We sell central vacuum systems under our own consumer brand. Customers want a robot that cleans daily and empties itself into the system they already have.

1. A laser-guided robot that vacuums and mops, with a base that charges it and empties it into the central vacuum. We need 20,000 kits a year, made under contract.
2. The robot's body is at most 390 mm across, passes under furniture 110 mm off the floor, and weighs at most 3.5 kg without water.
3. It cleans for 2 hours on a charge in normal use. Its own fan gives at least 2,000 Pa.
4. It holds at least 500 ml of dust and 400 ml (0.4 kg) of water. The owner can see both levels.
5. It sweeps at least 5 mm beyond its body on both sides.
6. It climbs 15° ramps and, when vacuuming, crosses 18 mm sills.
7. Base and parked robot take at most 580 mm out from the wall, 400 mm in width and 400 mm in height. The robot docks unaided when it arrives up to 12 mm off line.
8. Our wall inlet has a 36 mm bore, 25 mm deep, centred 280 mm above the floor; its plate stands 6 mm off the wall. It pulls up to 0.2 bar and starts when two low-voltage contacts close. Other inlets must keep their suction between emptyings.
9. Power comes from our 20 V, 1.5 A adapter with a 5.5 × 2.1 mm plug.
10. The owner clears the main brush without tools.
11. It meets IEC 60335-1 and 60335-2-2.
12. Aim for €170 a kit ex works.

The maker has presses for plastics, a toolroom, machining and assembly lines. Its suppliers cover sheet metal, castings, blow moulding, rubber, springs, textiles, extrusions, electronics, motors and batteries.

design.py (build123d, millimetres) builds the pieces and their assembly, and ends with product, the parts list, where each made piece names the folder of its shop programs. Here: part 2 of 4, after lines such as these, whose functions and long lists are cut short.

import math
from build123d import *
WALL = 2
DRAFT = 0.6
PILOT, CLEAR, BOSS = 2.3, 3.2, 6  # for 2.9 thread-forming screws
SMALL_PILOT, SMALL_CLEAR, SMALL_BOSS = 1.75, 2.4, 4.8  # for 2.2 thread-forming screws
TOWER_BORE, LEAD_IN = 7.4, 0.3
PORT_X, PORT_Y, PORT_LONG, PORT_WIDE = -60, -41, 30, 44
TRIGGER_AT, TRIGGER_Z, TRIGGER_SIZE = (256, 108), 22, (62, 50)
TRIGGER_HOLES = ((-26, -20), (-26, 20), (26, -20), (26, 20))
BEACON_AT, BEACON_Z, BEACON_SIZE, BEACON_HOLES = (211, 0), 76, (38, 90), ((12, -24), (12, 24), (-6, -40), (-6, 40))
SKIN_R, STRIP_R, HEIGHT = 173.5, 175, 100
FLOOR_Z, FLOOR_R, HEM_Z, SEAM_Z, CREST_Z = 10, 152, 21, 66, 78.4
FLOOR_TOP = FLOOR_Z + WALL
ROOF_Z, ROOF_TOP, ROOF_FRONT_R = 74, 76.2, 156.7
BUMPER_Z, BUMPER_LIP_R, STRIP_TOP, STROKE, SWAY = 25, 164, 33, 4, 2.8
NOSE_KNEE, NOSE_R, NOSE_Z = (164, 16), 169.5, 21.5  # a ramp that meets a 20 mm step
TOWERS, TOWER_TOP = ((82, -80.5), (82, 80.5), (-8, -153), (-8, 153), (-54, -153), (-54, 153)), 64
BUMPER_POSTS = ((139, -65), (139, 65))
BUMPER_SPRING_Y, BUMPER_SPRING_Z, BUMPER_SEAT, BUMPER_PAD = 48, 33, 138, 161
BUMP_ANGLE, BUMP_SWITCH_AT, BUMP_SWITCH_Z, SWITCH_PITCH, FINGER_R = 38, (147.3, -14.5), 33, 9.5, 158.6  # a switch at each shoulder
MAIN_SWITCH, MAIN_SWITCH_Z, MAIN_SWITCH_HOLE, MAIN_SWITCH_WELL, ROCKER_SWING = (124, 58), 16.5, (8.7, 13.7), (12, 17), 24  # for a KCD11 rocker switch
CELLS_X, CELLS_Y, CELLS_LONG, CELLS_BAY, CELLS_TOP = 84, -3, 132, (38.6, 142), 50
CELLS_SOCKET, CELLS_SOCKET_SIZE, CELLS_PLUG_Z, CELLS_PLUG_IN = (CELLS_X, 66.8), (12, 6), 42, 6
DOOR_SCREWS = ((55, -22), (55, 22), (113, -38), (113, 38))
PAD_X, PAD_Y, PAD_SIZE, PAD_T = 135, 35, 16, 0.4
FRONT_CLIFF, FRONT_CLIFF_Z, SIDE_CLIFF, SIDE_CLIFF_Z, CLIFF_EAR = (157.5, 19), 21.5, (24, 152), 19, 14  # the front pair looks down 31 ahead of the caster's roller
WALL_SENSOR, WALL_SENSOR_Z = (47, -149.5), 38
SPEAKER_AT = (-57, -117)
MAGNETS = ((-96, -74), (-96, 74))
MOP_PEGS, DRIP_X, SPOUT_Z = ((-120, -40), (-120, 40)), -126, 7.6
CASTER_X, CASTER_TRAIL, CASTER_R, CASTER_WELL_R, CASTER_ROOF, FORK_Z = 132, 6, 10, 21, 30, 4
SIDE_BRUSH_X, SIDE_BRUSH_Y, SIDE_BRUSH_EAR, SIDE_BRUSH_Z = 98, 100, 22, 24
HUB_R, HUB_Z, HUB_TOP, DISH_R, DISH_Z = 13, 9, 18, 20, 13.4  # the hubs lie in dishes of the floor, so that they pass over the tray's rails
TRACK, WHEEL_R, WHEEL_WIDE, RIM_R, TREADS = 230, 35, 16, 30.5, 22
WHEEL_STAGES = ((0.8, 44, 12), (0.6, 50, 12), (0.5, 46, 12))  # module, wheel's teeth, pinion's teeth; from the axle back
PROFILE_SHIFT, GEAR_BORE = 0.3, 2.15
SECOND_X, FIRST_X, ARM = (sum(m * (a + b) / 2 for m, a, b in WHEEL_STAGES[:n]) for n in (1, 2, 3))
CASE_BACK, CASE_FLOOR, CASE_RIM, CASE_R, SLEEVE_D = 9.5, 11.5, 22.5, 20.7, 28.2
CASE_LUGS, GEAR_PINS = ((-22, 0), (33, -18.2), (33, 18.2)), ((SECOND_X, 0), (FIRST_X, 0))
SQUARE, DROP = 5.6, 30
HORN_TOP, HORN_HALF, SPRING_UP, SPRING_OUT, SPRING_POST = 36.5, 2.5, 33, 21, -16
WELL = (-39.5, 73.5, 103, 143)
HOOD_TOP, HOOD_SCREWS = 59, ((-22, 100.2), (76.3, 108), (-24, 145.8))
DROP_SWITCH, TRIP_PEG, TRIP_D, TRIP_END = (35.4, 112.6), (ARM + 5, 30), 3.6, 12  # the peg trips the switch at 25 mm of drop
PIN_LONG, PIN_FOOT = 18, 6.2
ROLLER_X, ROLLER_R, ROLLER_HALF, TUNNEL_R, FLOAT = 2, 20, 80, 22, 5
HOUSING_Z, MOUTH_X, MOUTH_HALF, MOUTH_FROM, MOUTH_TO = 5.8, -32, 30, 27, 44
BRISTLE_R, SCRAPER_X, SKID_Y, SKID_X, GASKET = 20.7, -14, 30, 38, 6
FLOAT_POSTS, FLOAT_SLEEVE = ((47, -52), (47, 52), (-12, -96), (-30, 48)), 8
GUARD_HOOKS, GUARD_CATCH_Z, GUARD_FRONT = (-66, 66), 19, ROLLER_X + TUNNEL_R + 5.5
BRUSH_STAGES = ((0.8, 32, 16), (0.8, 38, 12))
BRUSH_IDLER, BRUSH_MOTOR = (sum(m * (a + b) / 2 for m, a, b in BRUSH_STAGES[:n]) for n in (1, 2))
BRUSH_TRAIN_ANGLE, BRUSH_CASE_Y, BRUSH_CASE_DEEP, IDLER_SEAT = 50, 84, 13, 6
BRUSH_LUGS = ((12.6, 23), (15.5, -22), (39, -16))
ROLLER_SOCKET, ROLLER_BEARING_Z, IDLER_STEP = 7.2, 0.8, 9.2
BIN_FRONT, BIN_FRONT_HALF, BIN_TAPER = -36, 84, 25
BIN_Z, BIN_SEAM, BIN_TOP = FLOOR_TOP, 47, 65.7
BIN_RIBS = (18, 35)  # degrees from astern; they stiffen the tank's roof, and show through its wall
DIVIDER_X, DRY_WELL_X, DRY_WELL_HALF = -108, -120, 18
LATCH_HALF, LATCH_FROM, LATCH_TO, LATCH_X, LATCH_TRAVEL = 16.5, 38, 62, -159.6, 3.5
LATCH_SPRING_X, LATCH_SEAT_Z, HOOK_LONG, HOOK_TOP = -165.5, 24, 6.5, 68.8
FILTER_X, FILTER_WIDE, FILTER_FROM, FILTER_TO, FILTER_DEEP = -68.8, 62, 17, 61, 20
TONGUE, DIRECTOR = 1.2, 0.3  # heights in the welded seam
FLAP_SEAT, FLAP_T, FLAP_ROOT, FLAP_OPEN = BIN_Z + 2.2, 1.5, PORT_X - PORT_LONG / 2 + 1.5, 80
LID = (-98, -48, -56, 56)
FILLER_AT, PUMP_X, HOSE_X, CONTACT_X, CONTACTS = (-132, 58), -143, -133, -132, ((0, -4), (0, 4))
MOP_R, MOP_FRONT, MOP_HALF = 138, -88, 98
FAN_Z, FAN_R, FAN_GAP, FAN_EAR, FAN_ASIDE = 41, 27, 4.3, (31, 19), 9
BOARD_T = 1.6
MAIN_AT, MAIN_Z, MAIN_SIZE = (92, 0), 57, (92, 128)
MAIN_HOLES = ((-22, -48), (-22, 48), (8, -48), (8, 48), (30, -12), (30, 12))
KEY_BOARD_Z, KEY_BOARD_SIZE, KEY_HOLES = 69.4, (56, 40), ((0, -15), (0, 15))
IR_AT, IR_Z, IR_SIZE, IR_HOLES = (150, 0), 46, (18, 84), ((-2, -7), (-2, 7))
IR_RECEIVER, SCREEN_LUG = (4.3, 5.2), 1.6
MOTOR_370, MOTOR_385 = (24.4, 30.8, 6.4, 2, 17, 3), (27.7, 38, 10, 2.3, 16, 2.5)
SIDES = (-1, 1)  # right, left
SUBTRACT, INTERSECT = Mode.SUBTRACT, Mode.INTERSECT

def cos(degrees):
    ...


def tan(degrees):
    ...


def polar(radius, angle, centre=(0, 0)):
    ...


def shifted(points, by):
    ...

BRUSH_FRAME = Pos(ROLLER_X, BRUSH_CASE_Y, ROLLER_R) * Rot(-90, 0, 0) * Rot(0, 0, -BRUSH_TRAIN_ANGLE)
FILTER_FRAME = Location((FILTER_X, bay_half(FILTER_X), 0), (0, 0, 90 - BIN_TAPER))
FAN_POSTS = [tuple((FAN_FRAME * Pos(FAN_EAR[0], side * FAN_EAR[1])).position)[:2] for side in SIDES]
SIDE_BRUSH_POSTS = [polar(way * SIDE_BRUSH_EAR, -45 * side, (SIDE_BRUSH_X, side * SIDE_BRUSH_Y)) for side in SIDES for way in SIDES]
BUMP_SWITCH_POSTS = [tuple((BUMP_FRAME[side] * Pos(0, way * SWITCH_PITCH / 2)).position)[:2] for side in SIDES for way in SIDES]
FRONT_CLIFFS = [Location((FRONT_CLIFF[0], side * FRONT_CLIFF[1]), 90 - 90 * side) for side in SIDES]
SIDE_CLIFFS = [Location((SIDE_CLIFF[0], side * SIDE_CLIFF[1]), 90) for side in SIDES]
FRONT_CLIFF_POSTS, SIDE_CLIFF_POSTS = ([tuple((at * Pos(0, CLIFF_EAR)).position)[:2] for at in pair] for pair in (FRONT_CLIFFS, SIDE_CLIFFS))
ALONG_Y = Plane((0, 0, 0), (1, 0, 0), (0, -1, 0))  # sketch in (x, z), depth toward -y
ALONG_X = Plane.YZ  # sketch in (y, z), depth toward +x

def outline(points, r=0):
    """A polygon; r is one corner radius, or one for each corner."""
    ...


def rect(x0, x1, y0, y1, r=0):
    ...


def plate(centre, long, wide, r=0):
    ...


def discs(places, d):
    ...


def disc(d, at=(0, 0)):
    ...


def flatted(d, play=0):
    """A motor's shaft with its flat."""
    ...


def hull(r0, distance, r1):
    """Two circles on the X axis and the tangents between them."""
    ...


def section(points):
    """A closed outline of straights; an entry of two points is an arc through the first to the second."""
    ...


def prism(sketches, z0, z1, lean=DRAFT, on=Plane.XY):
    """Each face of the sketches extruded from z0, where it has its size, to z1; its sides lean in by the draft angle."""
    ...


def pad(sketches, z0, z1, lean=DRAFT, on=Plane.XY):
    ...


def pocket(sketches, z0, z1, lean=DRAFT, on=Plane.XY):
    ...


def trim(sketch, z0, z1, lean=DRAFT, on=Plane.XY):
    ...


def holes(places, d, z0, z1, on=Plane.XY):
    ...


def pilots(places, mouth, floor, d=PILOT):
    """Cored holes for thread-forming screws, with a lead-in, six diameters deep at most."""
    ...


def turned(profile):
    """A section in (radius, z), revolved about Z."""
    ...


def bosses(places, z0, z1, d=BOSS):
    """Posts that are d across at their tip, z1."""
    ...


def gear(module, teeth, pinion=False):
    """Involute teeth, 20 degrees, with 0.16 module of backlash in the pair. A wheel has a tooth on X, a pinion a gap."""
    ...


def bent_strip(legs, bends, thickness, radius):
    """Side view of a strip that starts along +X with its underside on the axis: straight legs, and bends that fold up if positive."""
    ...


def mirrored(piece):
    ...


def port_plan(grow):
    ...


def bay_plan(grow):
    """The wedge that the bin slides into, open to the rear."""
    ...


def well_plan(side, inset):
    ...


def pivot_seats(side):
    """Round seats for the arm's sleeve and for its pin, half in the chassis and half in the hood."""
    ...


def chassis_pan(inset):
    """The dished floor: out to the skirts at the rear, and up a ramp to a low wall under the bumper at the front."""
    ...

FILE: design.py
def make_chassis():
    cells = lambda grow: plate((CELLS_X, 0), CELLS_BAY[0] + 2 * grow, CELLS_BAY[1] + 2 * grow, 1.5 + grow)
    caster = (CASTER_X, 0)
    hood_posts = [(x, side * y) for side in SIDES for x, y in HOOD_SCREWS]
    side_brushes = [(SIDE_BRUSH_X, side * SIDE_BRUSH_Y) for side in SIDES]
    main_posts, ir_posts = shifted(MAIN_HOLES, MAIN_AT), shifted(IR_HOLES, IR_AT)
    root = FLOOR_Z + 1
    posts = ((hood_posts, root, WHEEL_R, BOSS), (SIDE_BRUSH_POSTS, root, SIDE_BRUSH_Z, BOSS), (FAN_POSTS, root, FAN_Z - 6, BOSS), (FLOAT_POSTS, root, FLOOR_TOP + FLOAT_SLEEVE + FLOAT, BOSS),
             (BUMPER_POSTS, root, BUMPER_Z + WALL + 0.3, BOSS), (main_posts[:4], CELLS_TOP + 0.2, MAIN_Z, SMALL_BOSS), (main_posts[4:], CASTER_ROOF + 1, MAIN_Z, SMALL_BOSS), (ir_posts, CASTER_ROOF + 1, IR_Z, SMALL_BOSS),
             (BUMP_SWITCH_POSTS, root, BUMP_SWITCH_Z, SMALL_BOSS), (FRONT_CLIFF_POSTS, NOSE_KNEE[1] - 1.3, FRONT_CLIFF_Z, SMALL_BOSS), (SIDE_CLIFF_POSTS, root, SIDE_CLIFF_Z, SMALL_BOSS), ([WALL_SENSOR], root, WALL_SENSOR_Z, SMALL_BOSS))
    dish = lambda grow: [Pos(at) * turned([(0, root - 2), (DISH_R + 1.3 + grow, root - 2), (DISH_R - 4.5 + grow / 2, DISH_Z + grow), (0, DISH_Z + grow)]) for at in side_brushes]
    switch_well = lambda grow: plate(MAIN_SWITCH, *(size + 2 * grow for size in MAIN_SWITCH_WELL), 0.5 + grow)
    battery_ribs = [plate((CELLS_X + way * 10, CELLS_Y + side * (CELLS_LONG / 2 + 5.5)), 1.2, 10) for side in SIDES for way in SIDES]
    with BuildPart() as fittings:
        # The bin's bay, with notches for the brush's mouth and rear guide, and for the fan's inlet
        pad(bay_plan(2.9), root, ROOF_Z - 8.2, 0.5)
        pocket(bay_plan(0.4), root, ROOF_Z, -0.5)
        trim(disc(2 * SKIN_R - 5.6), root, ROOF_Z)
        pocket(rect(BIN_FRONT - 5, 0, -MOUTH_HALF - 8, FLOAT_POSTS[3][1] + 8), FLOOR_TOP, ROOF_Z, -1)
        add([FILTER_FRAME * cut for cut in prism(rect(-5, 8, -FILTER_WIDE / 2 - 14, FAN_ASIDE + FAN_R + 3), FLOOR_TOP, ROOF_Z, -1)], mode=SUBTRACT)
        # Wheel wells, battery bay and caster well
        pad([well_plan(side, 0) for side in SIDES], WHEEL_R, root, -0.5)
        pocket([well_plan(side, 1.8) for side in SIDES], WHEEL_R, root, 0.5)
        pad([rect(50.8, WELL[1] - 1, side * (TRACK / 2 + 8.3) - 1, side * (TRACK / 2 + 8.3) + 1) for side in SIDES], 27, root, -0.5)
        add(pivot_seats(-1) + pivot_seats(1), mode=SUBTRACT)
        pad(cells(WALL), root, CELLS_TOP + WALL)
        pad(disc(2 * (CASTER_WELL_R + WALL), caster), root, CASTER_ROOF + WALL)
        add(dish(WALL))
        pad(switch_well(1.6), root, MAIN_SWITCH_Z + 1.5)
        # Posts
        bosses([caster], CASTER_ROOF, 40, 8)
        bosses(BUMPER_POSTS, root, BUMPER_Z, BOSS + 2)
        pad([rect(x - 8, x - 2, y - 0.7, y + 0.7) for x, y in BUMPER_POSTS], root, BUMPER_Z - 3, 0.5)  # they take the bumper's knocks
        for places, foot, top, d in posts:
            bosses(places, foot, top, d)
        bosses(DOOR_SCREWS, root, 16, 12.6)
        bosses(DOOR_SCREWS, 15, 23)
        bosses(TOWERS, root, TOWER_TOP, TOWER_BORE + 3)
        pad(disc(31, SPEAKER_AT) - disc(28.2, SPEAKER_AT), root, FLOOR_TOP + 2.5, 0)
        for y in (-BUMPER_SPRING_Y, BUMPER_SPRING_Y):  # troughs for the bumper's springs
            pad(rect(BUMPER_SEAT - 1.9, BUMPER_SEAT + 0.22, y - 5, y + 5), root, BUMPER_SPRING_Z + 4, 0.5)
            pad([rect(BUMPER_SEAT - 1, BUMPER_SEAT + 6, y + way * 4 - 0.9, y + way * 4 + 0.9) for way in SIDES], root, BUMPER_SPRING_Z + 3, 0.5)
            pad(rect(BUMPER_SEAT - 1, BUMPER_SEAT + 6, y - 0.8, y + 0.8), root, BUMPER_SPRING_Z - 3.1, 0.5)
        add(turned([(0, 0), (0, root), (FLOOR_R - 1, root), (SKIN_R + 5, 22.9), (SKIN_R + 5, 0)]), mode=SUBTRACT)
    with BuildPart() as part:
        add(chassis_pan(0))
        add(chassis_pan(WALL), mode=SUBTRACT)
        pocket(bay_plan(1) - disc(2 * FLOOR_R - 4), FLOOR_Z - 1, ROOF_Z, 0)
        add(fittings.part)
        # Rooms that are open from below
        pocket(cells(0) - battery_ribs, FLOOR_Z, CELLS_TOP, 0.5)
        pocket(disc(2 * CASTER_WELL_R, caster), FLOOR_Z, CASTER_ROOF)
        pocket(discs(TOWERS, TOWER_BORE - 0.8), TOWER_TOP - WALL, FLOOR_Z - 1, -DRAFT)
        pocket(discs(DOOR_SCREWS, 9.4), FLOOR_Z, 14)
        add(dish(0), mode=SUBTRACT)
        pocket(switch_well(0), FLOOR_Z, MAIN_SWITCH_Z)
        # Openings in the floor
        wheel = lambda side: outline([(-37, side * 105.4), (44, side * 105.4), (44, side * 123.6), (50.4, side * 123.6), (50.4, side * 124.7), (71, side * 124.7), (71, side * 140.6), (-37, side * 140.6)], (2, 2, 2, 0, 0, 2, 2, 2))
        brush = outline([(-26.5, -88), (30.5, -88), (30.5, 71), (34, 71), (34, 100), (-26.5, 100), (-26.5, 34), (MOUTH_X - 1, 34), (MOUTH_X - 1, -34), (-26.5, -34)], 1.5)
        brush += [rect(28, SKID_X + 1, side * SKID_Y - 2, side * SKID_Y + 2) for side in SIDES]
        spout_way = rect(-FLOOR_R - 5, DRIP_X + 5, -5, 5, (0, 4, 4, 0))  # the bin's spout slides in here
        pocket([wheel(-1), wheel(1), brush, port_plan(0), discs(MAGNETS, 6.15), discs(MOP_PEGS, 4.2), spout_way], FLOOR_Z - 1, FLOOR_TOP + 2.5, 0)
        holes(side_brushes, 13, DISH_Z - 1, DISH_Z + WALL + 1)
        pocket(plate(MAIN_SWITCH, *MAIN_SWITCH_HOLE), MAIN_SWITCH_Z - 1, MAIN_SWITCH_Z + 2, 0)
        pocket([at * plate((0, 0), 8.4, 18.4, 1) for at in FRONT_CLIFFS + SIDE_CLIFFS], FLOOR_Z - 1, FRONT_CLIFF_Z, 0)
        pocket([plate((PAD_X + way * (PAD_SIZE - PAD_T) / 2, side * PAD_Y), 1, 8.3) for side in SIDES for way in SIDES], FLOOR_Z - 1, FLOOR_TOP + 1, 0)
        holes([SPEAKER_AT] + [polar(8, 45 * k, SPEAKER_AT) for k in range(8)], 3, FLOOR_Z - 1, FLOOR_TOP + 1)
        pocket(plate(CELLS_SOCKET, *(size + 0.2 for size in CELLS_SOCKET_SIZE)), CELLS_TOP - 1, CELLS_TOP + 3, 0)
        # Screw holes
        pocket(disc(4.25, caster), CASTER_ROOF, 41, 0.5)
        holes(TOWERS, CLEAR, TOWER_TOP - 3, TOWER_TOP)
        pilots(DOOR_SCREWS, 14, 24)
        for places, foot, top, d in posts:
            pilots(places, top, foot + 1.2, PILOT if d == BOSS else SMALL_PILOT)
    return part.part


def make_battery_door():
    half = CELLS_BAY[1] / 2 + 3
    with BuildPart() as part:
        pad(outline([(48, -30), (60, -half), (108, -half), (120, -46), (120, -31), (108, -20), (108, 20), (120, 31), (120, 46), (108, half), (60, half), (48, 30)], 3), FLOOR_Z - WALL, FLOOR_Z, 0)
        bosses(DOOR_SCREWS, FLOOR_Z - 1, 14, 9)
        pocket(discs(DOOR_SCREWS, 6.2), 12, FLOOR_Z - 3, -DRAFT)
        holes(DOOR_SCREWS, CLEAR, 11, 15)
        pad([rect(CELLS_X - 17, CELLS_X + 17, y - 0.6, y + 0.6) for y in (-50, -17, 17, 50)], FLOOR_Z, FLOOR_TOP - 0.5, 0)
    return part.part


def make_battery_pad():  # squeezed by a third, it holds the pack up in its socket
    with BuildPart() as part:
        pad(plate((CELLS_X, 0), 30, 30, 2), FLOOR_Z, FLOOR_TOP + 1, 0)
    return part.part


PAD_TAB, PAD_NECK, PAD_SPAN = 2.8, WALL - 2 * PAD_T, PAD_SIZE - 4 * PAD_T
PAD_LEG = PAD_NECK + math.pi / 2 * 1.5 * PAD_T + PAD_TAB


def charging_pad_with(side):
    with BuildPart() as part:
        pad(side, -4, 4, 0, ALONG_Y)
        pad(plate((0, 0), PAD_SPAN - 2, PAD_SIZE, 1.5), 0, PAD_T, 0)
    return part.part


def charging_pad_blank():
    return charging_pad_with(Pos(-PAD_SIZE / 2, PAD_LEG + 2 * PAD_T) * Rot(0, 0, -90) * bent_strip((PAD_LEG, PAD_SPAN, PAD_LEG), (90, 90), PAD_T, PAD_T))


def make_charging_pad():
    """Its two legs pass through the floor and are folded over inside."""
    return charging_pad_with(Pos(PAD_TAB - PAD_SPAN / 2, WALL + 2 * PAD_T) * Rot(0, 0, 180) * bent_strip((PAD_TAB, PAD_NECK, PAD_SPAN, PAD_NECK, PAD_TAB), (90,) * 4, PAD_T, PAD_T))


def make_infrared_screen():
    """Its middle wall lets each receiver see its own side only, and its wings keep the emitters' light off them."""
    foot, back, front, half, t = IR_Z + BOARD_T, IR_AT[0] + 0.6, IR_AT[0] + 15.5, 2 * IR_RECEIVER[1], 1.2
    side = [(back, half + t / 2), (front - 3.5, half + 12.5), (front - 3.5 + t, half + 11.7), (back + t, half - 0.2), (back + t, t / 2), (front - t, t / 2), (front - t, 3.5), (front, 3.5)]
    with BuildPart() as part:
        pad(outline(side + [(x, -y) for x, y in side[::-1]]), foot, foot + 10.5, 0.5)
        pad([plate((back - 2.7, y), 6.6, 6.4, (2, 0, 0, 2)) for _, y in IR_HOLES], foot, foot + SCREEN_LUG, 0)
        holes(shifted(IR_HOLES, IR_AT), SMALL_CLEAR, foot, foot + SCREEN_LUG)
    return part.part


def caster_cup(inset):
    return disc(2 * (20 - inset)) & rect(-25, 25, -10.5 + inset, 10.5 - inset)


def axle_seat():
    """A seat between two snap fingers: the roller pulls out downward with its pin, for cleaning."""
    x, low = -CASTER_TRAIL, FORK_Z - 1
    throat = outline([(x - 1.5, low), (x + 1.5, low), (x + 0.75, CASTER_R - 2), (x + 0.75, CASTER_R), (x - 0.75, CASTER_R), (x - 0.75, CASTER_R - 2)])
    return disc(2.15, (x, CASTER_R)) + throat + [rect(x + side * 2.8, x + side * 4, low, CASTER_R + 5) for side in SIDES]


def make_caster_fork():
    with BuildPart() as part:
        pad(caster_cup(0), FORK_Z, 27.5)
        pocket(caster_cup(WALL), FORK_Z, 25.5)
        skid = [(-21, FLOOR_Z), (-CASTER_TRAIL - 5, FORK_Z), (-CASTER_TRAIL + 9, FORK_Z), (21, FLOOR_Z + 1.3)]  # rides up a step's edge
        trim(outline([*skid, (21, 40), (-21, 40)]), -12, 12, 0, ALONG_Y)
        pad(disc(8), 26, CASTER_ROOF)
        pad(disc(8), 26, 22.5)
        holes([(0, 0)], 3.95, 20, 31)
        pocket(axle_seat(), -12, 12, 0, ALONG_Y)
    return part.part


def make_caster_roller():
    half = 8.1
    crown = ((CASTER_R, 0), (CASTER_R - 1.2, half))
    with BuildPart() as part:
        add(turned([(0.98, -half), (2.9, -half), (3, -1), (7.2, -1), (7.4, -half), (CASTER_R - 1.2, -half), crown, (7.4, half), (7.2, 1), (3, 1), (2.9, half), (0.98, half)]))
    return part.part


STEM_HEAD_Z, STEM_GROOVE_Z, STEM_TOP = 21, 40.15, 43


def make_caster_stem():
    groove = STEM_GROOVE_Z
    with BuildPart() as part:
        add(turned([(0, STEM_HEAD_Z), (3.5, STEM_HEAD_Z), (3.5, 22.5), (2, 22.5), (2, groove), (1.6, groove), (1.6, groove + 0.65), (2, groove + 0.65), (2, STEM_TOP - 0.4), (1.6, STEM_TOP), (0, STEM_TOP)]))
    return part.part


# ---- Wheel modules, the gear case drawn for the right side and the hood for the left; the other side is the mirror image
def case_plan(inset):
    return hull(CASE_R - inset, ARM, 14.3 - inset)


def make_right_gear_case():
    horn = outline([(ARM - HORN_HALF, 13), (ARM + 8, 11), (ARM + 7.5, HORN_TOP - 4), (ARM + HORN_HALF, HORN_TOP), (ARM - HORN_HALF, HORN_TOP)], (0, 0, 1.5, 1.5, 1.5))
    with BuildPart() as part:
        pad(case_plan(0), CASE_RIM, CASE_BACK)
        pad(discs(CASE_LUGS, SMALL_BOSS + 0.4), CASE_RIM, CASE_BACK)
        pad(horn, CASE_RIM, CASE_RIM - 3, 0)
        pad(disc(20), CASE_BACK, 4.5)
        pad(discs(GEAR_PINS, 5), CASE_BACK, PIN_FOOT - 1.2)
        pad(disc(TRIP_D, TRIP_PEG), CASE_RIM - 3, TRIP_END)
        pad(disc(SLEEVE_D, (ARM, 0)), CASE_BACK, -12.5, 0.7)
        pocket(case_plan(WALL), CASE_RIM, CASE_FLOOR)
        pocket(disc(25, (ARM, 0)), -12.5, CASE_BACK, 0.5)  # for a 370 motor
        holes([(0, 0)], 15.91, CASE_FLOOR - 5, CASE_FLOOR)  # bearing 688
        pocket(disc(16.25), CASE_FLOOR, CASE_FLOOR - 2.1, 4.5)  # its lead-in
        holes([(0, 0)], 13.5, 4, CASE_FLOOR)
        holes(GEAR_PINS, 1.98, PIN_FOOT, CASE_FLOOR)
        holes([(ARM, 0)], 6.5, CASE_BACK, CASE_FLOOR)
        holes([(ARM, -8.5), (ARM, 8.5)], CLEAR, CASE_BACK, CASE_FLOOR)
        pilots(CASE_LUGS, CASE_RIM, CASE_FLOOR - 0.5, SMALL_PILOT)
        holes([(ARM, SPRING_UP)], 1.6, CASE_RIM - 3, CASE_RIM)  # the spring's eye
    return part.part


def make_left_gear_case():
    return mirrored(make_right_gear_case())


CASE_SEAT = CASE_RIM + 1.2  # under the screws' heads


def make_gear_cover():
    top = CASE_RIM + WALL
    with BuildPart() as part:
        pad(case_plan(0) + discs(CASE_LUGS, SMALL_BOSS + 0.4), CASE_RIM, top, 0)
        pad(case_plan(WALL + 0.1) - case_plan(WALL + 1.1), CASE_RIM, CASE_RIM - 0.7, 0)
        pad([disc(11.6), disc(8, (ARM, 0))], CASE_RIM, 17.5)
        pad(disc(8, (ARM, 0)), top, 25.9, 0)
        pocket(disc(8.25), 17.5, top, 0.5)
        pocket(discs(CASE_LUGS, 6.4), top, CASE_SEAT, 0)
        holes([(ARM, 0)], 3.95, 17, 26)
        pad(discs(GEAR_PINS, 5), top, top + 0.9, 0)
        holes(GEAR_PINS, 2.05, CASE_RIM, PIN_FOOT + PIN_LONG + 0.2)
        holes(CASE_LUGS, SMALL_CLEAR, CASE_RIM, top)
    return part.part


def make_output_gear():
    module, teeth, _ = WHEEL_STAGES[0]
    with BuildPart() as part:
        pad(gear(module, teeth), 12, 17, 0)
        pocket(disc(28) - disc(10), 17, 14.2, 0)
        pad(disc(10), CASE_FLOOR, 12, 0)
        pad(disc(8.06), CASE_FLOOR, CASE_FLOOR - 5, 0)
        pad(plate((0, 0), SQUARE, SQUARE, 0.6), CASE_FLOOR - 5, -1, 0.5)
        pad(disc(8.05), 17, CASE_RIM + 1.5, 0.5)
        pocket(disc(4.6), CASE_RIM + 1.5, 12)
        pilots([(0, 0)], -1, 10)
    return part.part


def make_second_gear():
    (low_module, _, low_teeth), (module, teeth, _) = WHEEL_STAGES[:2]
    with BuildPart() as part:
        pad(gear(low_module, low_teeth, True), 11.7, 17.7, 0)
        pad(gear(module, teeth), 17.7, 21.5, 0)
        pocket(disc(24) - disc(6), 21.5, 19.7, 0)
        pad(disc(5), 21.5, 22.3, 0)
        holes([(0, 0)], GEAR_BORE, 11, 23)
    return part.part


def make_first_gear():
    (high_module, _, high_teeth), (module, teeth, _) = WHEEL_STAGES[1:]
    with BuildPart() as part:
        pad(disc(5), 11.7, 14.2, 0)
        pad(gear(module, teeth), 14.2, 17.2, 0)
        pad(gear(high_module, high_teeth, True), 17.2, 22.3, 0)
        holes([(0, 0)], GEAR_BORE, 11, 23)
    return part.part


def make_wheel_pinion():
    module, _, teeth = WHEEL_STAGES[2]
    with BuildPart() as part:
        pad(gear(module, teeth, True), 12.6, 17.2, 0)
        pocket(flatted(MOTOR_370[3], -0.06), 12, 18, 0)
    return part.part


def rim_section():
    """The seat of the tyre, crowned at the mould's parting."""
    half = WHEEL_WIDE / 2
    return [(RIM_R - 0.2, -half), (RIM_R, -1), (RIM_R - 0.2, half)]


def make_wheel():
    half, bearing = WHEEL_WIDE / 2, CASE_FLOOR - 5
    with BuildPart() as part:
        add(turned([(CLEAR / 2, -3), (RIM_R - 2.1, -3), (RIM_R - 2, -half), *rim_section(), (RIM_R - 1.9, half), (RIM_R - 2.1, -1), (5.2, -1), (5.1, bearing), (CLEAR / 2, bearing)]))
        pad([Rot(0, 0, 60 * k) * rect(4.5, RIM_R - 1.5, -0.6, 0.6) for k in range(6)], -1, 2, 0)
        pocket(plate((0, 0), SQUARE + 0.15, SQUARE + 0.15, 0.5), bearing, -1, 0.5)
    return part.part


def make_tyre():
    half = WHEEL_WIDE / 2
    groove = rect(WHEEL_R - 1.8, WHEEL_R + 2, -1.6, 1.6)
    with BuildPart() as part:
        add(turned([*rim_section(), (WHEEL_R - 0.9, half), (WHEEL_R - 0.15, half - 1), (WHEEL_R, -1), (WHEEL_R - 0.15, 1 - half), (WHEEL_R - 0.9, -half)]))
        for side in SIDES:
            pocket([Rot(0, 0, (k + side / 4) * 360 / TREADS) * groove for k in range(TREADS)], side * half, -1 + 0.8 * side, 1)
    return part.part


def hood_roof(inset):
    x0, x1, y0, y1 = WELL
    with BuildPart() as arch:
        pad(disc(2 * (38.6 - inset), (0, WHEEL_R)), -y1, -y0 + 1, 0, ALONG_Y)
        trim(rect(x0, x1, y0 + inset + 0.9, TRACK / 2 + 12 - inset), HOOD_TOP - 4, 80)
    with BuildPart() as part:
        pad(well_plan(1, inset), WHEEL_R, HOOD_TOP - inset)
        add(arch.part)
    return part.part


HORN_STOP = ARM - (HOOD_TOP - WHEEL_R) * tan(DROP) - HORN_HALF / cos(DROP)
DROP_SWITCH_POSTS = [(DROP_SWITCH[0], DROP_SWITCH[1] + way * SWITCH_PITCH / 2) for way in SIDES]


def make_left_hood():
    spring_y = TRACK / 2 + SPRING_OUT
    with BuildPart() as part:
        add(hood_roof(0))
        pad([Location(at, angle) * hull(3.5, 4, 3.5) for at, angle in zip(HOOD_SCREWS, (90, 180, -90))], WHEEL_R, WHEEL_R + WALL, 0)
        add(hood_roof(1.8), mode=SUBTRACT)
        pad(rect(-1, 1, spring_y - 2, spring_y + 5.8), HOOD_TOP - 1, WHEEL_R + CASE_R, 0)  # upper stop
        pad(rect(SPRING_POST - 3, SPRING_POST + 0.1, spring_y - 3, spring_y + 3), HOOD_TOP - 1, WHEEL_R + SPRING_UP + 3.5)
        pad(rect(SPRING_POST - 11, SPRING_POST - 2, spring_y - 0.8, spring_y + 0.8), HOOD_TOP - 1, WHEEL_R + SPRING_UP - 3)
        bosses(DROP_SWITCH_POSTS, HOOD_TOP - 1, HOOD_TOP - 7.5, SMALL_BOSS)
        pad(rect(DROP_SWITCH[0] - 2, DROP_SWITCH[0] + 2, WELL[2] + 1, DROP_SWITCH_POSTS[0][1]), HOOD_TOP - 1, HOOD_TOP - 7.5)
        pocket(rect(SPRING_POST - 4, SPRING_POST + 1, spring_y - 0.55, spring_y + 0.55), WHEEL_R + SPRING_UP + 4, WHEEL_R + SPRING_UP + 1, 0)  # takes the spring's hook
        way_in = rect(TRIP_PEG[0] - TRIP_D / 2 - 0.4, TRIP_PEG[0] + TRIP_D / 2 + 0.4, TRACK / 2 + TRIP_END - 0.4, spring_y)
        pocket(rect(HORN_STOP, ARM + 8.6, spring_y - 2, spring_y + 2) + way_in, HOOD_TOP - 3, HOOD_TOP + 1, 0)  # its rear end is the lower stop
        add(pivot_seats(1), mode=SUBTRACT)
        holes(HOOD_SCREWS, CLEAR, WHEEL_R, WHEEL_R + WALL)
        pilots(DROP_SWITCH_POSTS, HOOD_TOP, HOOD_TOP - 8, SMALL_PILOT)
    return part.part


def make_right_hood():
    return mirrored(make_left_hood())


def spring(outer, wire, length):
    """A coil spring as fitted."""
    with BuildPart() as part:
        pad(disc(outer) - disc(outer - 2 * wire), 0, length, 0)
    return part.part


WHEEL_SPRING = (6, 0.8, ARM - HORN_HALF - SPRING_POST)  # outside, wire, fitted length
BUMPER_SPRING = (6, 0.45, BUMPER_PAD - BUMPER_SEAT)
LATCH_SPRING = (5, 0.45, LATCH_FROM - LATCH_SEAT_Z)


def make_wheel_spring():
    return spring(*WHEEL_SPRING)


def make_bumper_spring():
    return spring(*BUMPER_SPRING)


def make_latch_spring():
    return spring(*LATCH_SPRING)


# ---- Main brush
BRUSH_SCREWS = [(p.X, p.Z) for p in ((BRUSH_FRAME * Pos(x, y)).position for x, y in BRUSH_LUGS[:2])]


def tunnel_arch(inset):
    r, foot, shoulder, centre = TUNNEL_R + WALL - inset, HOUSING_Z - inset, 4, (ROLLER_X, ROLLER_R)
    return section([(ROLLER_X - r - 0.9, foot), (ROLLER_X + r + 0.9, foot), polar(r, shoulder, centre), (polar(r, 90, centre), polar(r, 180 - shoulder, centre))])


def tunnel(inset):
    """The arch over the roller, with the mouth's duct to the rear."""
    end, foot = ROLLER_HALF + 3.6 - inset, HOUSING_Z - inset
    with BuildPart() as part:
        pad(tunnel_arch(inset), -end - 1, end + 1, 0, ALONG_Y)
        trim(rect(-40, 40, -end, end), foot, 60)
        pad(rect(MOUTH_X - 0.2 - inset, ROLLER_X - 2 - inset, -MOUTH_HALF - WALL - 0.3 + inset, MOUTH_HALF + WALL + 0.3 - inset), foot, MOUTH_TO + WALL - inset)
    return part.part


def make_brush_housing():
    sleeve_top, end = FLOOR_TOP + FLOAT_SLEEVE, ROLLER_HALF + 1
    with BuildPart() as part:
        add(tunnel(0))
        for x, y in FLOAT_POSTS:  # arms that rest on the chassis
            arm = rect(x - 5, x + 5, y, -end) if abs(y) > end else rect(ROLLER_X + math.copysign(TUNNEL_R, x), x, y - 5, y + 5)
            pad(arm, FLOOR_TOP, FLOOR_TOP + 3, 0)
        pad([rect(ROLLER_X + math.copysign(TUNNEL_R, x), ROLLER_X + math.copysign(TUNNEL_R + 3.3, x), y - 5, y + 5) for x, y in FLOAT_POSTS if abs(y) < end], FLOOR_TOP, HOUSING_Z)
        pad(rect(MOUTH_X + 0.25, MOUTH_X + 1.75, -MOUTH_HALF - 1.8, MOUTH_HALF + 1.8), MOUTH_TO + 1.5, MOUTH_TO + 5.5)  # backs the gasket
        bosses([(MOUTH_X + 3, 0)], MOUTH_TO + 1, MOUTH_TO + 5.5, 4)  # takes the sprue
        pad(tunnel_arch(0), -BRUSH_CASE_Y, -BRUSH_CASE_Y + WALL, 0, ALONG_Y)  # flat seat for the gear case
        pad(discs(FLOAT_POSTS, BOSS + 4.6), FLOOR_TOP, sleeve_top)
        for x, z in BRUSH_SCREWS:
            foot = HOUSING_Z if x > 0 else z - 10
            pad(section([(x - 3.2, foot), (x + 3.2, foot), (x + 3, z), ((x, z + 3), (x - 3, z))]), -BRUSH_CASE_Y, -BRUSH_CASE_Y + 10, 0, ALONG_Y)
        pad([plate((ROLLER_X + side * (TUNNEL_R + 1.9), y), 3.4, 10) for side in SIDES for y in GUARD_HOOKS], HOUSING_Z, GUARD_CATCH_Z, 0.5)
        add(tunnel(WALL), mode=SUBTRACT)
        pocket(discs(FLOAT_POSTS, BOSS + 0.6), FLOOR_TOP, sleeve_top + 1)
        pocket(plate((BRUSH_SCREWS[0][0], BRUSH_CASE_Y - 5.5), 2.8, 6), HOUSING_Z, BRUSH_SCREWS[0][1] - 3)  # cores the front lug
        for side in SIDES:  # the roller drops into these
            pocket(section([(ROLLER_X - 6.25, HOUSING_Z), (ROLLER_X + 6.25, HOUSING_Z), (ROLLER_X + 6.05, ROLLER_R), ((ROLLER_X, ROLLER_R + 6.05), (ROLLER_X - 6.05, ROLLER_R))]), side * ROLLER_HALF, side * (end + 4), 0, ALONG_Y)
        holes(BRUSH_SCREWS, PILOT, -BRUSH_CASE_Y, -BRUSH_CASE_Y + 9, ALONG_Y)
    return part.part


SCRAPER_KEYS = [(SCRAPER_X - 4, side * y) for side in SIDES for y in (35, 47, 59, 71)]


def make_brush_guard():
    low, half, r = HOUSING_Z - WALL, ROLLER_HALF + 3.5, TUNNEL_R + 2.9
    ramp = [(-14, low), (-14, HOUSING_Z), (MOUTH_X + 0.1, MOUTH_FROM), (MOUTH_X + 0.1, MOUTH_FROM - 3), (-16.2, HOUSING_Z), (-16.2, low)]
    with BuildPart() as part:
        pad(rect(2 * ROLLER_X - GUARD_FRONT, GUARD_FRONT, -half, half, 2), low, HOUSING_Z, 0)
        pocket(rect(-14, 18, -ROLLER_HALF + 4, ROLLER_HALF - 4, 1), low, HOUSING_Z, 0)
        pocket(rect(MOUTH_X, -16.2, -MOUTH_HALF - 0.2, MOUTH_HALF + 0.2), low, HOUSING_Z, 0)
        add(prism(outline(ramp), -MOUTH_HALF - 1, MOUTH_HALF + 1, 0, ALONG_Y)[0] & prism(rect(-40, 0, -MOUTH_HALF - 0.1, MOUTH_HALF + 0.1), low, 40)[0])
        holes(SCRAPER_KEYS, 2.4, low, HOUSING_Z)
        pad(rect(ROLLER_X - 5.9, ROLLER_X + 5.9, -half, -half + 1.8), HOUSING_Z, ROLLER_R - 6)  # keeps the bearing block up
        skid = outline([(GUARD_FRONT - 2, low), (GUARD_FRONT, low), (SKID_X, low + FLOAT), (SKID_X - 0.1, low + FLOAT + 1.5), (GUARD_FRONT - 1.9, low + FLOAT + 1.5)])  # lifts the unit over a step's edge
        for side in SIDES:
            add(prism(skid, -side * SKID_Y - 2, -side * SKID_Y + 2, 0, ALONG_Y)[0] & prism(rect(0, 50, side * SKID_Y - 1, side * SKID_Y + 1), low, 20)[0])
            for y in GUARD_HOOKS:  # snap hooks, each over a window; a pull of about 25 N takes the guard off
                at = lambda out, z: (ROLLER_X + side * (r + out), z)
                pocket(plate((ROLLER_X + side * (r + 0.3), y), 1.4, 8.4), low, HOUSING_Z, 0)
                hook = outline([at(1, HOUSING_Z), at(2.5, HOUSING_Z), at(2.2, GUARD_CATCH_Z + 3.6), at(1.3, GUARD_CATCH_Z + 3.6), at(-0.1, GUARD_CATCH_Z + 1.1), at(-0.1, GUARD_CATCH_Z + 0.75), at(0.85, GUARD_CATCH_Z - 0.2)])
                add(prism(hook, -y - 5, -y + 5, 0, ALONG_Y)[0] & prism(rect(-40, 40, y - 4, y + 4), HOUSING_Z, 30)[0])
    return part.part


def make_scraper():
    """A lip behind the roller, which stops the dirt that it flicks. It is moulded onto the guard, and keyed through it by headed studs."""
    top = HOUSING_Z - WALL
    lip = outline([(SCRAPER_X - 2.2, top), (SCRAPER_X, top), (SCRAPER_X - 1.3, 0.2), (SCRAPER_X - 2.1, 0.2)])
    with BuildPart() as part:
        pad(lip, -ROLLER_BODY, ROLLER_BODY, 0, ALONG_Y)
        pad([rect(SCRAPER_X - 6.5, SCRAPER_X - 1.5, side * (MOUTH_HALF + 2), side * ROLLER_BODY) for side in SIDES], top - 1.2, top, 0)
        pad(discs(SCRAPER_KEYS, 2.4), top, HOUSING_Z, 0)
        pad(discs(SCRAPER_KEYS, 4), HOUSING_Z, HOUSING_Z + 1, 0)
    return part.part


ROLLER_CORE_R, ROLLER_BORE, ROLLER_BODY = 11, 9, ROLLER_HALF - 6


def tee(play):
    """The foot of a blade or a bristle strip, and its groove in the core."""
    side = [(7 - play, 2 + play), (9 + play, 2 + play), (9 + play, 0.8 + play)]
    return [(x, -y) for x, y in side[::-1]] + side


def roller_section():
    with BuildSketch() as sketch:
        Circle(ROLLER_CORE_R)
        add(outline([polar(ROLLER_BORE / 2 / cos(22.5), 22.5 + 45 * k) for k in range(8)]), mode=SUBTRACT)
        add([Rot(0, 0, 90 * k) * outline(tee(0.1) + [(12, 0.9), (12, -0.9)]) for k in range(4)], mode=SUBTRACT)
    return sketch.sketch


def blade_section():
    return outline(tee(0) + [(ROLLER_R - 0.2, 0.5), (ROLLER_R - 0.2, -0.5)])


def make_roller_core():
    with BuildPart() as part:
        pad(roller_section(), -ROLLER_BODY, ROLLER_BODY, 0)
    return part.part


def make_roller_blade():
    with BuildPart() as part:
        pad(blade_section(), -ROLLER_BODY + 0.2, ROLLER_BODY - 0.2, 0)
    return part.part


def make_bristle_strip():
    with BuildPart() as part:
        pad(outline(tee(0) + [(11.5, 0.8), (BRISTLE_R, 1.8), (BRISTLE_R, -1.8), (11.5, -0.8)]), -ROLLER_BODY + 0.2, ROLLER_BODY - 0.2, 0)
        pocket([outline([(12, z), (ROLLER_R + 1, z - 1), (ROLLER_R + 1, z + 1)]) for z in range(-66, 67, 6)], -3, 3, 0, ALONG_Y)
    return part.part


def roller_cap():
    """An eight-sided plug for the core, and a flange that keeps hair off the bearing."""
    pad(outline([polar((ROLLER_BORE + 0.09) / 2 / cos(22.5), 22.5 + 45 * k) for k in range(8)]), 0, -7, 0)
    pad(disc(25), 0, WALL, 0)
    pocket(disc(5.4), -7, 0.5)


def make_drive_cap():
    """Its square tapers at the tip, so that the roller tilts by 7 degrees and draws out once the guard is off."""
    with BuildPart() as part:
        roller_cap()
        pad(disc(10.4), WALL, 4, 0)
        pad(plate((0, 0), ROLLER_SOCKET - 0.2, ROLLER_SOCKET - 0.2, 1.2), 4, 14.4, 0.5)
        pad(plate((0, 0), ROLLER_SOCKET - 0.4, ROLLER_SOCKET - 0.4, 1.1), 14.4, 17, 10)
        pocket(disc(3.4), 17, 2.5, 0.5)
    return part.part


def make_idle_cap():
    with BuildPart() as part:
        roller_cap()
        pad(disc(4.04), WALL, 9, 0)  # bearing 684
    return part.part


def make_felt_washer():
    with BuildPart() as part:
        pad(disc(16) - disc(3.7), 0, 2, 0)
    return part.part


def make_bearing_block():
    with BuildPart() as part:
        add(turned([(4.75, 0), (8, 0), (8, 3), (6, 3), (5.95, 6.4), (3.7, 6.4), (3.7, 4), (4.46, 4), (4.46, 0.4)]))  # bearing 684
    return part.part


def brush_case_plan(inset):
    first = hull(16.1 - inset, BRUSH_IDLER, 18.6 - inset)
    return first + Pos(BRUSH_IDLER, 0) * hull(18.6 - inset, BRUSH_MOTOR - BRUSH_IDLER, 13.6 - inset)


def brush_case_webs():
    return [Location((x, y), math.degrees(math.atan2(-y, BRUSH_IDLER - x))) * hull(2.5, 6, 2.5) for x, y in BRUSH_LUGS]

def make_brush_gear_case():
    with BuildPart() as part:
        pad(brush_case_plan(0), BRUSH_CASE_DEEP, 0)
        pad(discs(BRUSH_LUGS, BOSS + 0.6), BRUSH_CASE_DEEP, 0)
        pad(brush_case_webs(), BRUSH_CASE_DEEP, 0)
        pocket(brush_case_plan(1.8), BRUSH_CASE_DEEP, WALL)
        bosses([(0, 0)], WALL, ROLLER_BEARING_Z + 4, 22)
        holes([(0, 0)], 17.91, ROLLER_BEARING_Z, ROLLER_BEARING_Z + 4)  # bearing 6701
        pocket(disc(18.5), ROLLER_BEARING_Z + 4, ROLLER_BEARING_Z + 3.5, 30)  # its lead-in
        holes([(0, 0)], 16, 0, WALL)
        bosses([(BRUSH_IDLER, 0)], WALL, IDLER_SEAT, 5)
        holes([(BRUSH_IDLER, 0)], 1.98, 0, IDLER_SEAT)
        holes([(BRUSH_MOTOR, 0)], 10.1, 0, WALL)  # for a 385 motor
        holes([(BRUSH_MOTOR, -8), (BRUSH_MOTOR, 8)], 2.7, 0, WALL)
        pocket(discs(BRUSH_LUGS[:2], CLEAR + 0.2), BRUSH_CASE_DEEP, 0, 0.5)
        pilots(BRUSH_LUGS[2:], BRUSH_CASE_DEEP, 1.5)
    return part.part


def make_brush_gear_cover():
    top = BRUSH_CASE_DEEP + WALL
    with BuildPart() as part:
        pad(brush_case_plan(0) + discs(BRUSH_LUGS, BOSS + 0.6) + brush_case_webs(), BRUSH_CASE_DEEP, top, 0)
        pad(brush_case_plan(1.9) - brush_case_plan(2.9), BRUSH_CASE_DEEP, BRUSH_CASE_DEEP - 0.6, 0)
        holes([(0, 0)], 4.2, BRUSH_CASE_DEEP, top)
        holes([(BRUSH_IDLER, 0)], 2.05, BRUSH_CASE_DEEP, top - 0.7)
        holes(BRUSH_LUGS, CLEAR, BRUSH_CASE_DEEP, top)
    return part.part


def make_roller_gear():
    module, teeth, _ = BRUSH_STAGES[0]
    shoulder, top = ROLLER_BEARING_Z + 4, IDLER_STEP - 0.2
    with BuildPart() as part:
        pad(disc(12.06), ROLLER_BEARING_Z, shoulder, 0)
        pad(disc(13.4), shoulder, shoulder + 0.3, 0)
        pad(gear(module, teeth), shoulder + 0.3, top, 0)
        pocket(disc(19) - disc(13), top, top - 1.8)
        pad(disc(6), top, 12.8)
        pad(disc(4), 12.8, 15, 0)
        pocket(plate((0, 0), ROLLER_SOCKET, ROLLER_SOCKET, 0.8), ROLLER_BEARING_Z, 7.3, 0.5)
        pocket(disc(1.8), 15, top, 0.5)
    return part.part


def make_brush_idler():
    (low_module, _, low_teeth), (module, teeth, _) = BRUSH_STAGES
    with BuildPart() as part:
        pad(gear(low_module, low_teeth, True), 2.2, IDLER_STEP, 0)
        pad(gear(module, teeth), IDLER_STEP, IDLER_STEP + 3, 0)
        pocket(disc(8.8) - disc(5), 2.2, 7.2)
        pocket(disc(6), 2.2, IDLER_SEAT + 0.2, 0)
        pad(disc(5), IDLER_STEP + 3, 12.8, 0)
        holes([(0, 0)], GEAR_BORE, 2, 13)
    return part.part


def make_brush_pinion():
    module, _, teeth = BRUSH_STAGES[1]
    with BuildPart() as part:
        pad(gear(module, teeth, True), 6.8, 12, 0)
        pocket(flatted(MOTOR_385[3], -0.06), 6, 13, 0)
    return part.part


def make_mouth_gasket():  # the bin squeezes it by a good quarter
    with BuildPart() as part:
        pad(rect(-MOUTH_HALF - 6, MOUTH_HALF + 6, MOUTH_FROM - 6, MOUTH_TO + 6, 4) - rect(-MOUTH_HALF, MOUTH_HALF, MOUTH_FROM, MOUTH_TO, 1), 0, GASKET, 0)
    return part.part


# ---- Side brushes
TUFT_ANGLE, TUFT_ROOT, TUFT_KNEE, TUFT_Z, TUFT_HIGH = -74, 7, (30, 4.1), HUB_Z + 0.9, 1.6
TUFT_TIP = 84  # the tips sweep 9 beyond the bumper; tufts that have curled with use stand about 16 shorter


def make_side_brush_hub():
    seat, rim = HUB_Z + 2.6, TUFT_Z + TUFT_HIGH + 0.8
    with BuildPart() as part:
        add(turned([(3.2, HUB_Z), (HUB_R - 1, HUB_Z), (HUB_R, TUFT_Z), (HUB_R, rim), (5.4, rim + 0.3), (5.2, HUB_TOP), (CLEAR / 2, HUB_TOP), (CLEAR / 2, seat), (3.1, seat)]))
        pocket([Rot(0, 0, 120 * k) * rect(TUFT_ROOT, HUB_R + 1, -1.2, 1.2) for k in range(3)], TUFT_Z, TUFT_Z + TUFT_HIGH, 0)
        pocket(plate((0, 0), SQUARE + 0.1, SQUARE + 0.1, 0.5), HUB_TOP, HUB_TOP - 5, 0.5)
    return part.part


def make_tuft():
    """Nylon bristles, set to a slight curve that brings their tips down on the floor."""
    knee, middle = TUFT_KNEE[0], (TUFT_KNEE[0] + TUFT_TIP) / 2
    under = [(0, TUFT_Z), (HUB_R + 0.2, TUFT_Z), TUFT_KNEE, (TUFT_TIP + 0.5, -0.3)]
    with BuildPart() as part:
        pad(section([(TUFT_ROOT, -1.2), (knee, -1.2), ((middle, 0), (TUFT_TIP - 0.5, 9)), (TUFT_TIP - 2.5, 12.5), ((middle - 0.5, 3.4), (knee, 1.2)), (TUFT_ROOT, 1.2)]), -1, HUB_TOP, 0)
        trim(outline(under + shifted(under[::-1], (0, TUFT_HIGH))), -15, 15, 0, ALONG_Y)
    return part.part


# ---- Bin and tank
def bin_plan(inset):
    return bay_plan(-inset) & disc(2 * (SKIN_R - inset))


def bin_belly(inset):
    """The bin's underside rises to the hem, as the chassis does."""
    return turned([(0, BIN_Z + inset), (FLOOR_R - inset / 4, BIN_Z + inset), (SKIN_R + 4, HEM_Z + 1.9 + 1.1 * inset), (SKIN_R + 4, 80), (0, 80)])


def bin_rooms(near=0, far=WALL):
    # Dust in front, water behind it, and a dry well for pump and latch. The walls reach from near to far, counted from the water's side
    inner, divider = bin_plan(WALL - near), DIVIDER_X - WALL / 2
    well = lambda grow: rect(-190, DRY_WELL_X + grow, -DRY_WELL_HALF - grow, DRY_WELL_HALF + grow)
    return [inner & rect(divider + far, 0, -150, 150), (inner & rect(-190, divider + near, -150, 150)) - well(WALL - near), inner & well(WALL - far)]


def bin_seam(near, far):
    """A band in the welded seam that runs along the outer wall, the divider and the dry well, and so all round the water."""
    return bin_plan(WALL - far) - bin_rooms(near, far)


def gasket_plan(grow):
    """The room round the emptying flap."""
    return rect(FLAP_ROOT - 9 - grow, PORT_X + PORT_LONG / 2 + 1 + grow, PORT_Y - PORT_WIDE / 2 - 1 - grow, PORT_Y + PORT_WIDE / 2 + 1 + grow, 3 + grow)


def bin_windows(end):
    """Notches that open toward the seam: filter, latch and a hose."""
    lower = end < BIN_SEAM
    past = BIN_SEAM + (2 if lower else -1)
    add([FILTER_FRAME * cut for cut in prism(rect(-4, 1, -FILTER_WIDE / 2, FILTER_WIDE / 2), FILTER_FROM if lower else FILTER_TO, past, -0.5)], mode=SUBTRACT)
    pocket(rect(-180, -169, -LATCH_HALF - 0.2, LATCH_HALF + 0.2), LATCH_FROM - LATCH_TRAVEL if lower else LATCH_TO, past, -0.5)
    holes([(HOSE_X, BIN_SEAM)], 5, DRY_WELL_HALF - 1, DRY_WELL_HALF + 3, ALONG_Y)


def make_bin_tub():
    floor = BIN_Z + WALL
    with BuildPart() as rooms:
        pad(bin_rooms(), BIN_SEAM, floor, 0.5)
        add(bin_belly(WALL), mode=INTERSECT)
        pocket(gasket_plan(5.8) + Pos(12, 0) * gasket_plan(5.8), FLAP_SEAT + WALL, floor - 1, -20)  # raised over the flap
        add(prism(disc(6, (LATCH_SPRING_X, 0)), LATCH_SEAT_Z, floor, -DRAFT), mode=SUBTRACT)
        pocket(disc(3.7, (LATCH_SPRING_X, 0)), LATCH_SEAT_Z, LATCH_SEAT_Z + 9)
        pocket([rect(x - 0.6, x + 0.6, -7, 7) for x in (LATCH_X - 0.8, LATCH_X + WALL + 0.8)], 33, floor, -0.5)
        pocket(disc(17.6, (PUMP_X, 0)) - disc(15.2, (PUMP_X, 0)), floor + 3, floor - 1, 0)
        pocket(disc(3.4, (DRIP_X, 0)), floor + 5, floor - 1, -DRAFT)
        stops = [FILTER_FRAME * rect(-FILTER_DEEP - 5, -FILTER_DEEP - 0.3, 0.5 - FILTER_WIDE / 2, 1.7 - FILTER_WIDE / 2), rect(DIVIDER_X, DIVIDER_X + 3.4, 92, 93.2)]  # the filter is pushed in against these
        pocket(stops, BIN_SEAM - 2, floor - 1, -0.5)
    with BuildPart() as part:
        pad(bin_plan(0), BIN_SEAM, BIN_Z, 0.5)
        add(bin_belly(0), mode=INTERSECT)
        pad(bin_seam(0, 0.95), BIN_SEAM, BIN_SEAM + TONGUE, 0)
        pad(bin_seam(0.2, 0.75), BIN_SEAM + TONGUE, BIN_SEAM + TONGUE + DIRECTOR, 0)  # energy director as welded; it is moulded with a point 0.3 higher
        pad(disc(4.8, (DRIP_X, 0)), BIN_Z, SPOUT_Z)  # the water drips off below the chassis
        add(rooms.part, mode=SUBTRACT)
        bin_windows(BIN_Z)
        pocket(rect(BIN_FRONT - 3, BIN_FRONT + 1, -MOUTH_HALF, MOUTH_HALF), MOUTH_FROM, BIN_SEAM + 2, -0.5)
        pocket(gasket_plan(3.8), BIN_Z, FLAP_SEAT, 0)
        pocket(Pos(0.5, 0) * port_plan(-3.5), BIN_Z, floor + 3, 0)
        holes(FLAP_PEGS, 2.4, BIN_Z, floor + 3)
        pocket(disc(2.8, (DRIP_X, 0)), SPOUT_Z, floor - 1)
        pocket(disc(2, (DRIP_X, 0)), floor - 1, floor + 7)
        pocket(disc(2.6, (LATCH_SPRING_X, 0)), LATCH_SEAT_Z - 1.5, BIN_Z, -DRAFT)
    return part.part


FLAP_PEGS = [(FLAP_ROOT - 4.5, PORT_Y + y) for y in (-14, 0, 14)]


def lid_plan(grow):
    return rect(LID[0] - grow, LID[1] + grow, LID[2] - grow, LID[3] + grow, 6 + grow)


def make_bin_top():
    ceiling = BIN_TOP - WALL
    with BuildPart() as rooms:
        pad(bin_rooms(), BIN_SEAM, ceiling, 0.5)
        pocket([lid_plan(4.6), disc(23, FILLER_AT)], ceiling - WALL, ceiling + 1, 0)
        pocket([Rot(0, 0, side * angle) * rect(-SKIN_R, 7 - SKIN_R, -0.5, 0.5) for side in SIDES for angle in BIN_RIBS], ceiling - 8, ceiling + 1, -0.5)
    with BuildPart() as part:
        pad(bin_plan(0), BIN_SEAM, BIN_TOP, 0.5)
        add(rooms.part, mode=SUBTRACT)
        pocket(bin_seam(-0.1, 1.05), BIN_SEAM, BIN_SEAM + TONGUE + DIRECTOR, 0)
        bin_windows(BIN_TOP)
        pocket([lid_plan(2.6), disc(19, FILLER_AT)], ceiling, BIN_TOP, 0)
        pocket([lid_plan(0), disc(13, FILLER_AT), plate((CONTACT_X, 0), 8, 16)], ceiling - 3, BIN_TOP, 0)
        pocket(rect(LATCH_X - 0.2, LATCH_X + HOOK_LONG + 0.3, -8.3, 8.3), ceiling - 1, BIN_TOP, 0)
    return part.part


def make_bin_lid():
    ceiling = BIN_TOP - WALL
    with BuildPart() as part:
        pad(lid_plan(2.4), ceiling, BIN_TOP, 0)
        pad(lid_plan(-2.1) - lid_plan(-3.4), ceiling, ceiling - 3, 0)
        pocket(disc(12, (LID[0] - 7, 0)), ceiling, BIN_TOP, 0)  # for a fingernail
    return part.part


def make_lid_seal():  # the opening squeezes it by 30 %
    with BuildPart() as part:
        pad(lid_plan(0.9) - lid_plan(-2.1), BIN_TOP - WALL - 3, BIN_TOP - WALL, 0)
    return part.part


def make_bin_deflector():  # turns the dirt down and keeps it from falling back
    wall = lambda z: BIN_FRONT - WALL - (z - BIN_SEAM) * tan(0.5)
    low, high, reach, fall, thick = BIN_SEAM + 2, BIN_SEAM + 11, 20, 10, 1.6
    side = [(wall(low), low), (wall(high), high), (wall(high) - thick, high), (wall(low) - thick, low + 1), (wall(low) - reach, low - fall + 1.8), (wall(low) - reach, low - fall)]
    with BuildPart() as part:
        pad(outline(side, (0, 0, 0, 1.5, 0, 0)), -MOUTH_HALF - 2, MOUTH_HALF + 2, 0, ALONG_Y)
    return part.part


def make_filler_plug():
    with BuildPart() as part:
        add(turned([(0, -0.2), (9, -0.2), (9, -WALL), (6.8, -WALL), (6.8, -2 * WALL), (7.2, -2 * WALL - 0.3), (6.2, -7), (4.6, -7), (4.8, -WALL), (0, -WALL)]))
        holes([(0, 0)], 0.8, -WALL, 0)  # lets air in as the water goes
        holes([(-11.5, 0)], 8, -WALL, 0)  # for a fingernail
    return part.part


def make_emptying_flap():
    # It swings down against the port's rear wall and leaves the way forward free. Its face rises 0.7 into the seat, so that it presses itself shut
    seat, under, tip, half = FLAP_SEAT, FLAP_SEAT - FLAP_T, PORT_X + PORT_LONG / 2 - 1.2, PORT_WIDE / 2 - 1.5
    side = [(tip + 1, under + 0.7), (FLAP_ROOT, under), (FLAP_ROOT - 9, under), (FLAP_ROOT - 9, seat), (FLAP_ROOT, seat), (tip + 1, seat + 0.7)]
    with BuildPart() as part:
        pad(rect(FLAP_ROOT - 8, tip, PORT_Y - half, PORT_Y + half, 3), BIN_Z, seat + 1, 0)
        trim(outline(side), -PORT_Y - PORT_WIDE, -PORT_Y + PORT_WIDE, 0, ALONG_Y)
        for peg in FLAP_PEGS:
            add(Pos(*peg) * turned([(0, seat - 0.5), (1.2, seat - 0.5), (1.2, seat + WALL), (1.7, seat + WALL), (0.8, seat + WALL + 2), (0, seat + WALL + 2)]))
    return part.part


def make_port_gasket():  # it seals the bin to the chassis floor round the port, squeezed by a good quarter
    with BuildPart() as part:
        pad(gasket_plan(3.5) - gasket_plan(0), FLAP_SEAT - 3, FLAP_SEAT, 0)
    return part.part


def make_bin_latch():
    """A finger pocket; pressed down, it draws its hook off the shell's catch."""
    mouth, mid = -SKIN_R + 0.9, (0, (LATCH_FROM + LATCH_TO) / 2)
    high = LATCH_TO - LATCH_FROM
    with BuildPart() as part:
        pad(plate(mid, 2 * LATCH_HALF, high, 3.5), mouth, LATCH_X, -0.5, ALONG_X)
        pad(plate(mid, 2 * LATCH_HALF + 0.23, high + 0.23, 3.6) + rect(-8, 8, 29, BIN_TOP), LATCH_X, LATCH_X + WALL, 0, ALONG_X)
        hook = [(0, HOOK_TOP), (0, BIN_TOP - 2), (HOOK_LONG, BIN_TOP - 1.9), (HOOK_LONG, BIN_TOP - 0.6), (1.2, HOOK_TOP)]  # its ramp ducks under the shell's rim
        pad(outline(shifted(hook, (LATCH_X, 0))), -8, 8, 0, ALONG_Y)
        pocket(plate(mid, 2 * LATCH_HALF - 3.2, high - 3.2, 2.2), mouth, LATCH_X, 1, ALONG_X)
    return part.part


def mop_plan(inset):
    return disc(2 * (MOP_R - inset)) & rect(-200, MOP_FRONT - inset, -MOP_HALF + inset, MOP_HALF - inset)


def make_mop_plate():
    low = 3.2
    with BuildPart() as part:
        pad(mop_plan(0), low, FLOOR_Z, 1)
        pocket(mop_plan(1.8), FLOOR_Z, low + 1.8, 1)
        bosses(MAGNETS, low + 1, FLOOR_Z, 8.6)
        bosses(MOP_PEGS, low + 1, FLOOR_TOP - 0.2, 3.8)
        pad(plate((DRIP_X + 3, 0), 14, 64, 3) - plate((DRIP_X + 3, 0), 11.6, 61.6, 1.8), low + 1, low + 4, 0)  # trough that shares the water out
        pocket(rect(-MOP_R - 1, -MOP_R + 4, -4, 4), SPOUT_Z - 0.6, FLOOR_Z + 1, -1)  # the bin's spout passes here
        holes(MAGNETS, 6.15, FLOOR_Z - 2, FLOOR_Z)
        holes(MAGNETS, 4.6, low + 1.8, FLOOR_Z)
        holes([(DRIP_X + 3, y) for y in (-27, -9, 9, 27)], 1.5, low, low + 2)
    return part.part


def make_mop_cloth():  # the floor presses its pile in by a fifth
    with BuildPart() as part:
        pad(mop_plan(0.5), -0.8, 3.2, 0)
    return part.part


def make_prefilter():  # it tucks into the cartridge's frame, and comes out for washing
    with BuildPart() as part:
        pad(plate((0, 0), FILTER_WIDE - 5, FILTER_TO - FILTER_FROM - 5, 2), 0, 4, 0)
    return part.part


def fan_flange(inset):
    """The face round the filter, seen along the fan's axis."""
    return plate((-FAN_ASIDE, (FILTER_FROM + FILTER_TO) / 2 - FAN_Z), FILTER_WIDE + 8 - 2 * inset, FILTER_TO - FILTER_FROM + 8 - 2 * inset, 7 - inset)


def make_fan_gasket():  # the bin squeezes it by a good quarter
    with BuildPart() as part:
        pad(fan_flange(0) - fan_flange(GASKET), FAN_GAP - GASKET, FAN_GAP, 0)
    return part.part


# ---- Boards
def board(size, mounts, d):
    with BuildPart() as part:
        pad(plate((0, 0), *size, 2), 0, BOARD_T, 0)
        holes(mounts, d, 0, BOARD_T)
    return part.part


def make_main_board():
    return board(MAIN_SIZE, MAIN_HOLES, SMALL_CLEAR)


def make_key_board():
    return board(KEY_BOARD_SIZE, KEY_HOLES, SMALL_CLEAR)


def make_infrared_board():
    return board(IR_SIZE, IR_HOLES, SMALL_CLEAR)


def make_beacon_board():
    return board(BEACON_SIZE, BEACON_HOLES, CLEAR)


def make_trigger_board():
    return board(TRIGGER_SIZE, TRIGGER_HOLES, CLEAR)


# ---- Bought parts
def pan_screw(d, length, head_d, head_h, tip):
    with BuildPart() as part:
        add(turned([(0, -length), (d / 2 - tip / 2, -length), (d / 2, tip - length), (d / 2, 0), (head_d / 2, 0), (head_d / 2, 0.55 * head_h), (head_d / 3, head_h), (0, head_h)]))
        pocket(plate((0, 0), head_d / 2, head_d / 9) + plate((0, 0), head_d / 9, head_d / 2), head_h / 2, head_h, 0)
    return part.part


def make_screw(length):
    return pan_screw(2.9, length, 5.5, 2.4, 2.3)


def make_small_screw(length):
    return pan_screw(2.2, length, 4.2, 1.8, 1.76)


def make_ring(bore, outside, high):
    with BuildPart() as part:
        pad(disc(outside) - disc(bore) if bore else disc(outside), 0, high, 0)
    return part.part


def make_dowel(d, length):
    with BuildPart() as part:
        Cylinder(d / 2, length, align=(Align.CENTER, Align.CENTER, Align.MIN))
        chamfer(part.edges().filter_by(GeomType.CIRCLE), d / 10)
    return part.part


def make_e_clip():
    with BuildPart() as part:
        pad(disc(7) - disc(3.2) - rect(0, 4, -1.35, 1.35), 0, 0.6, 0)
    return part.part
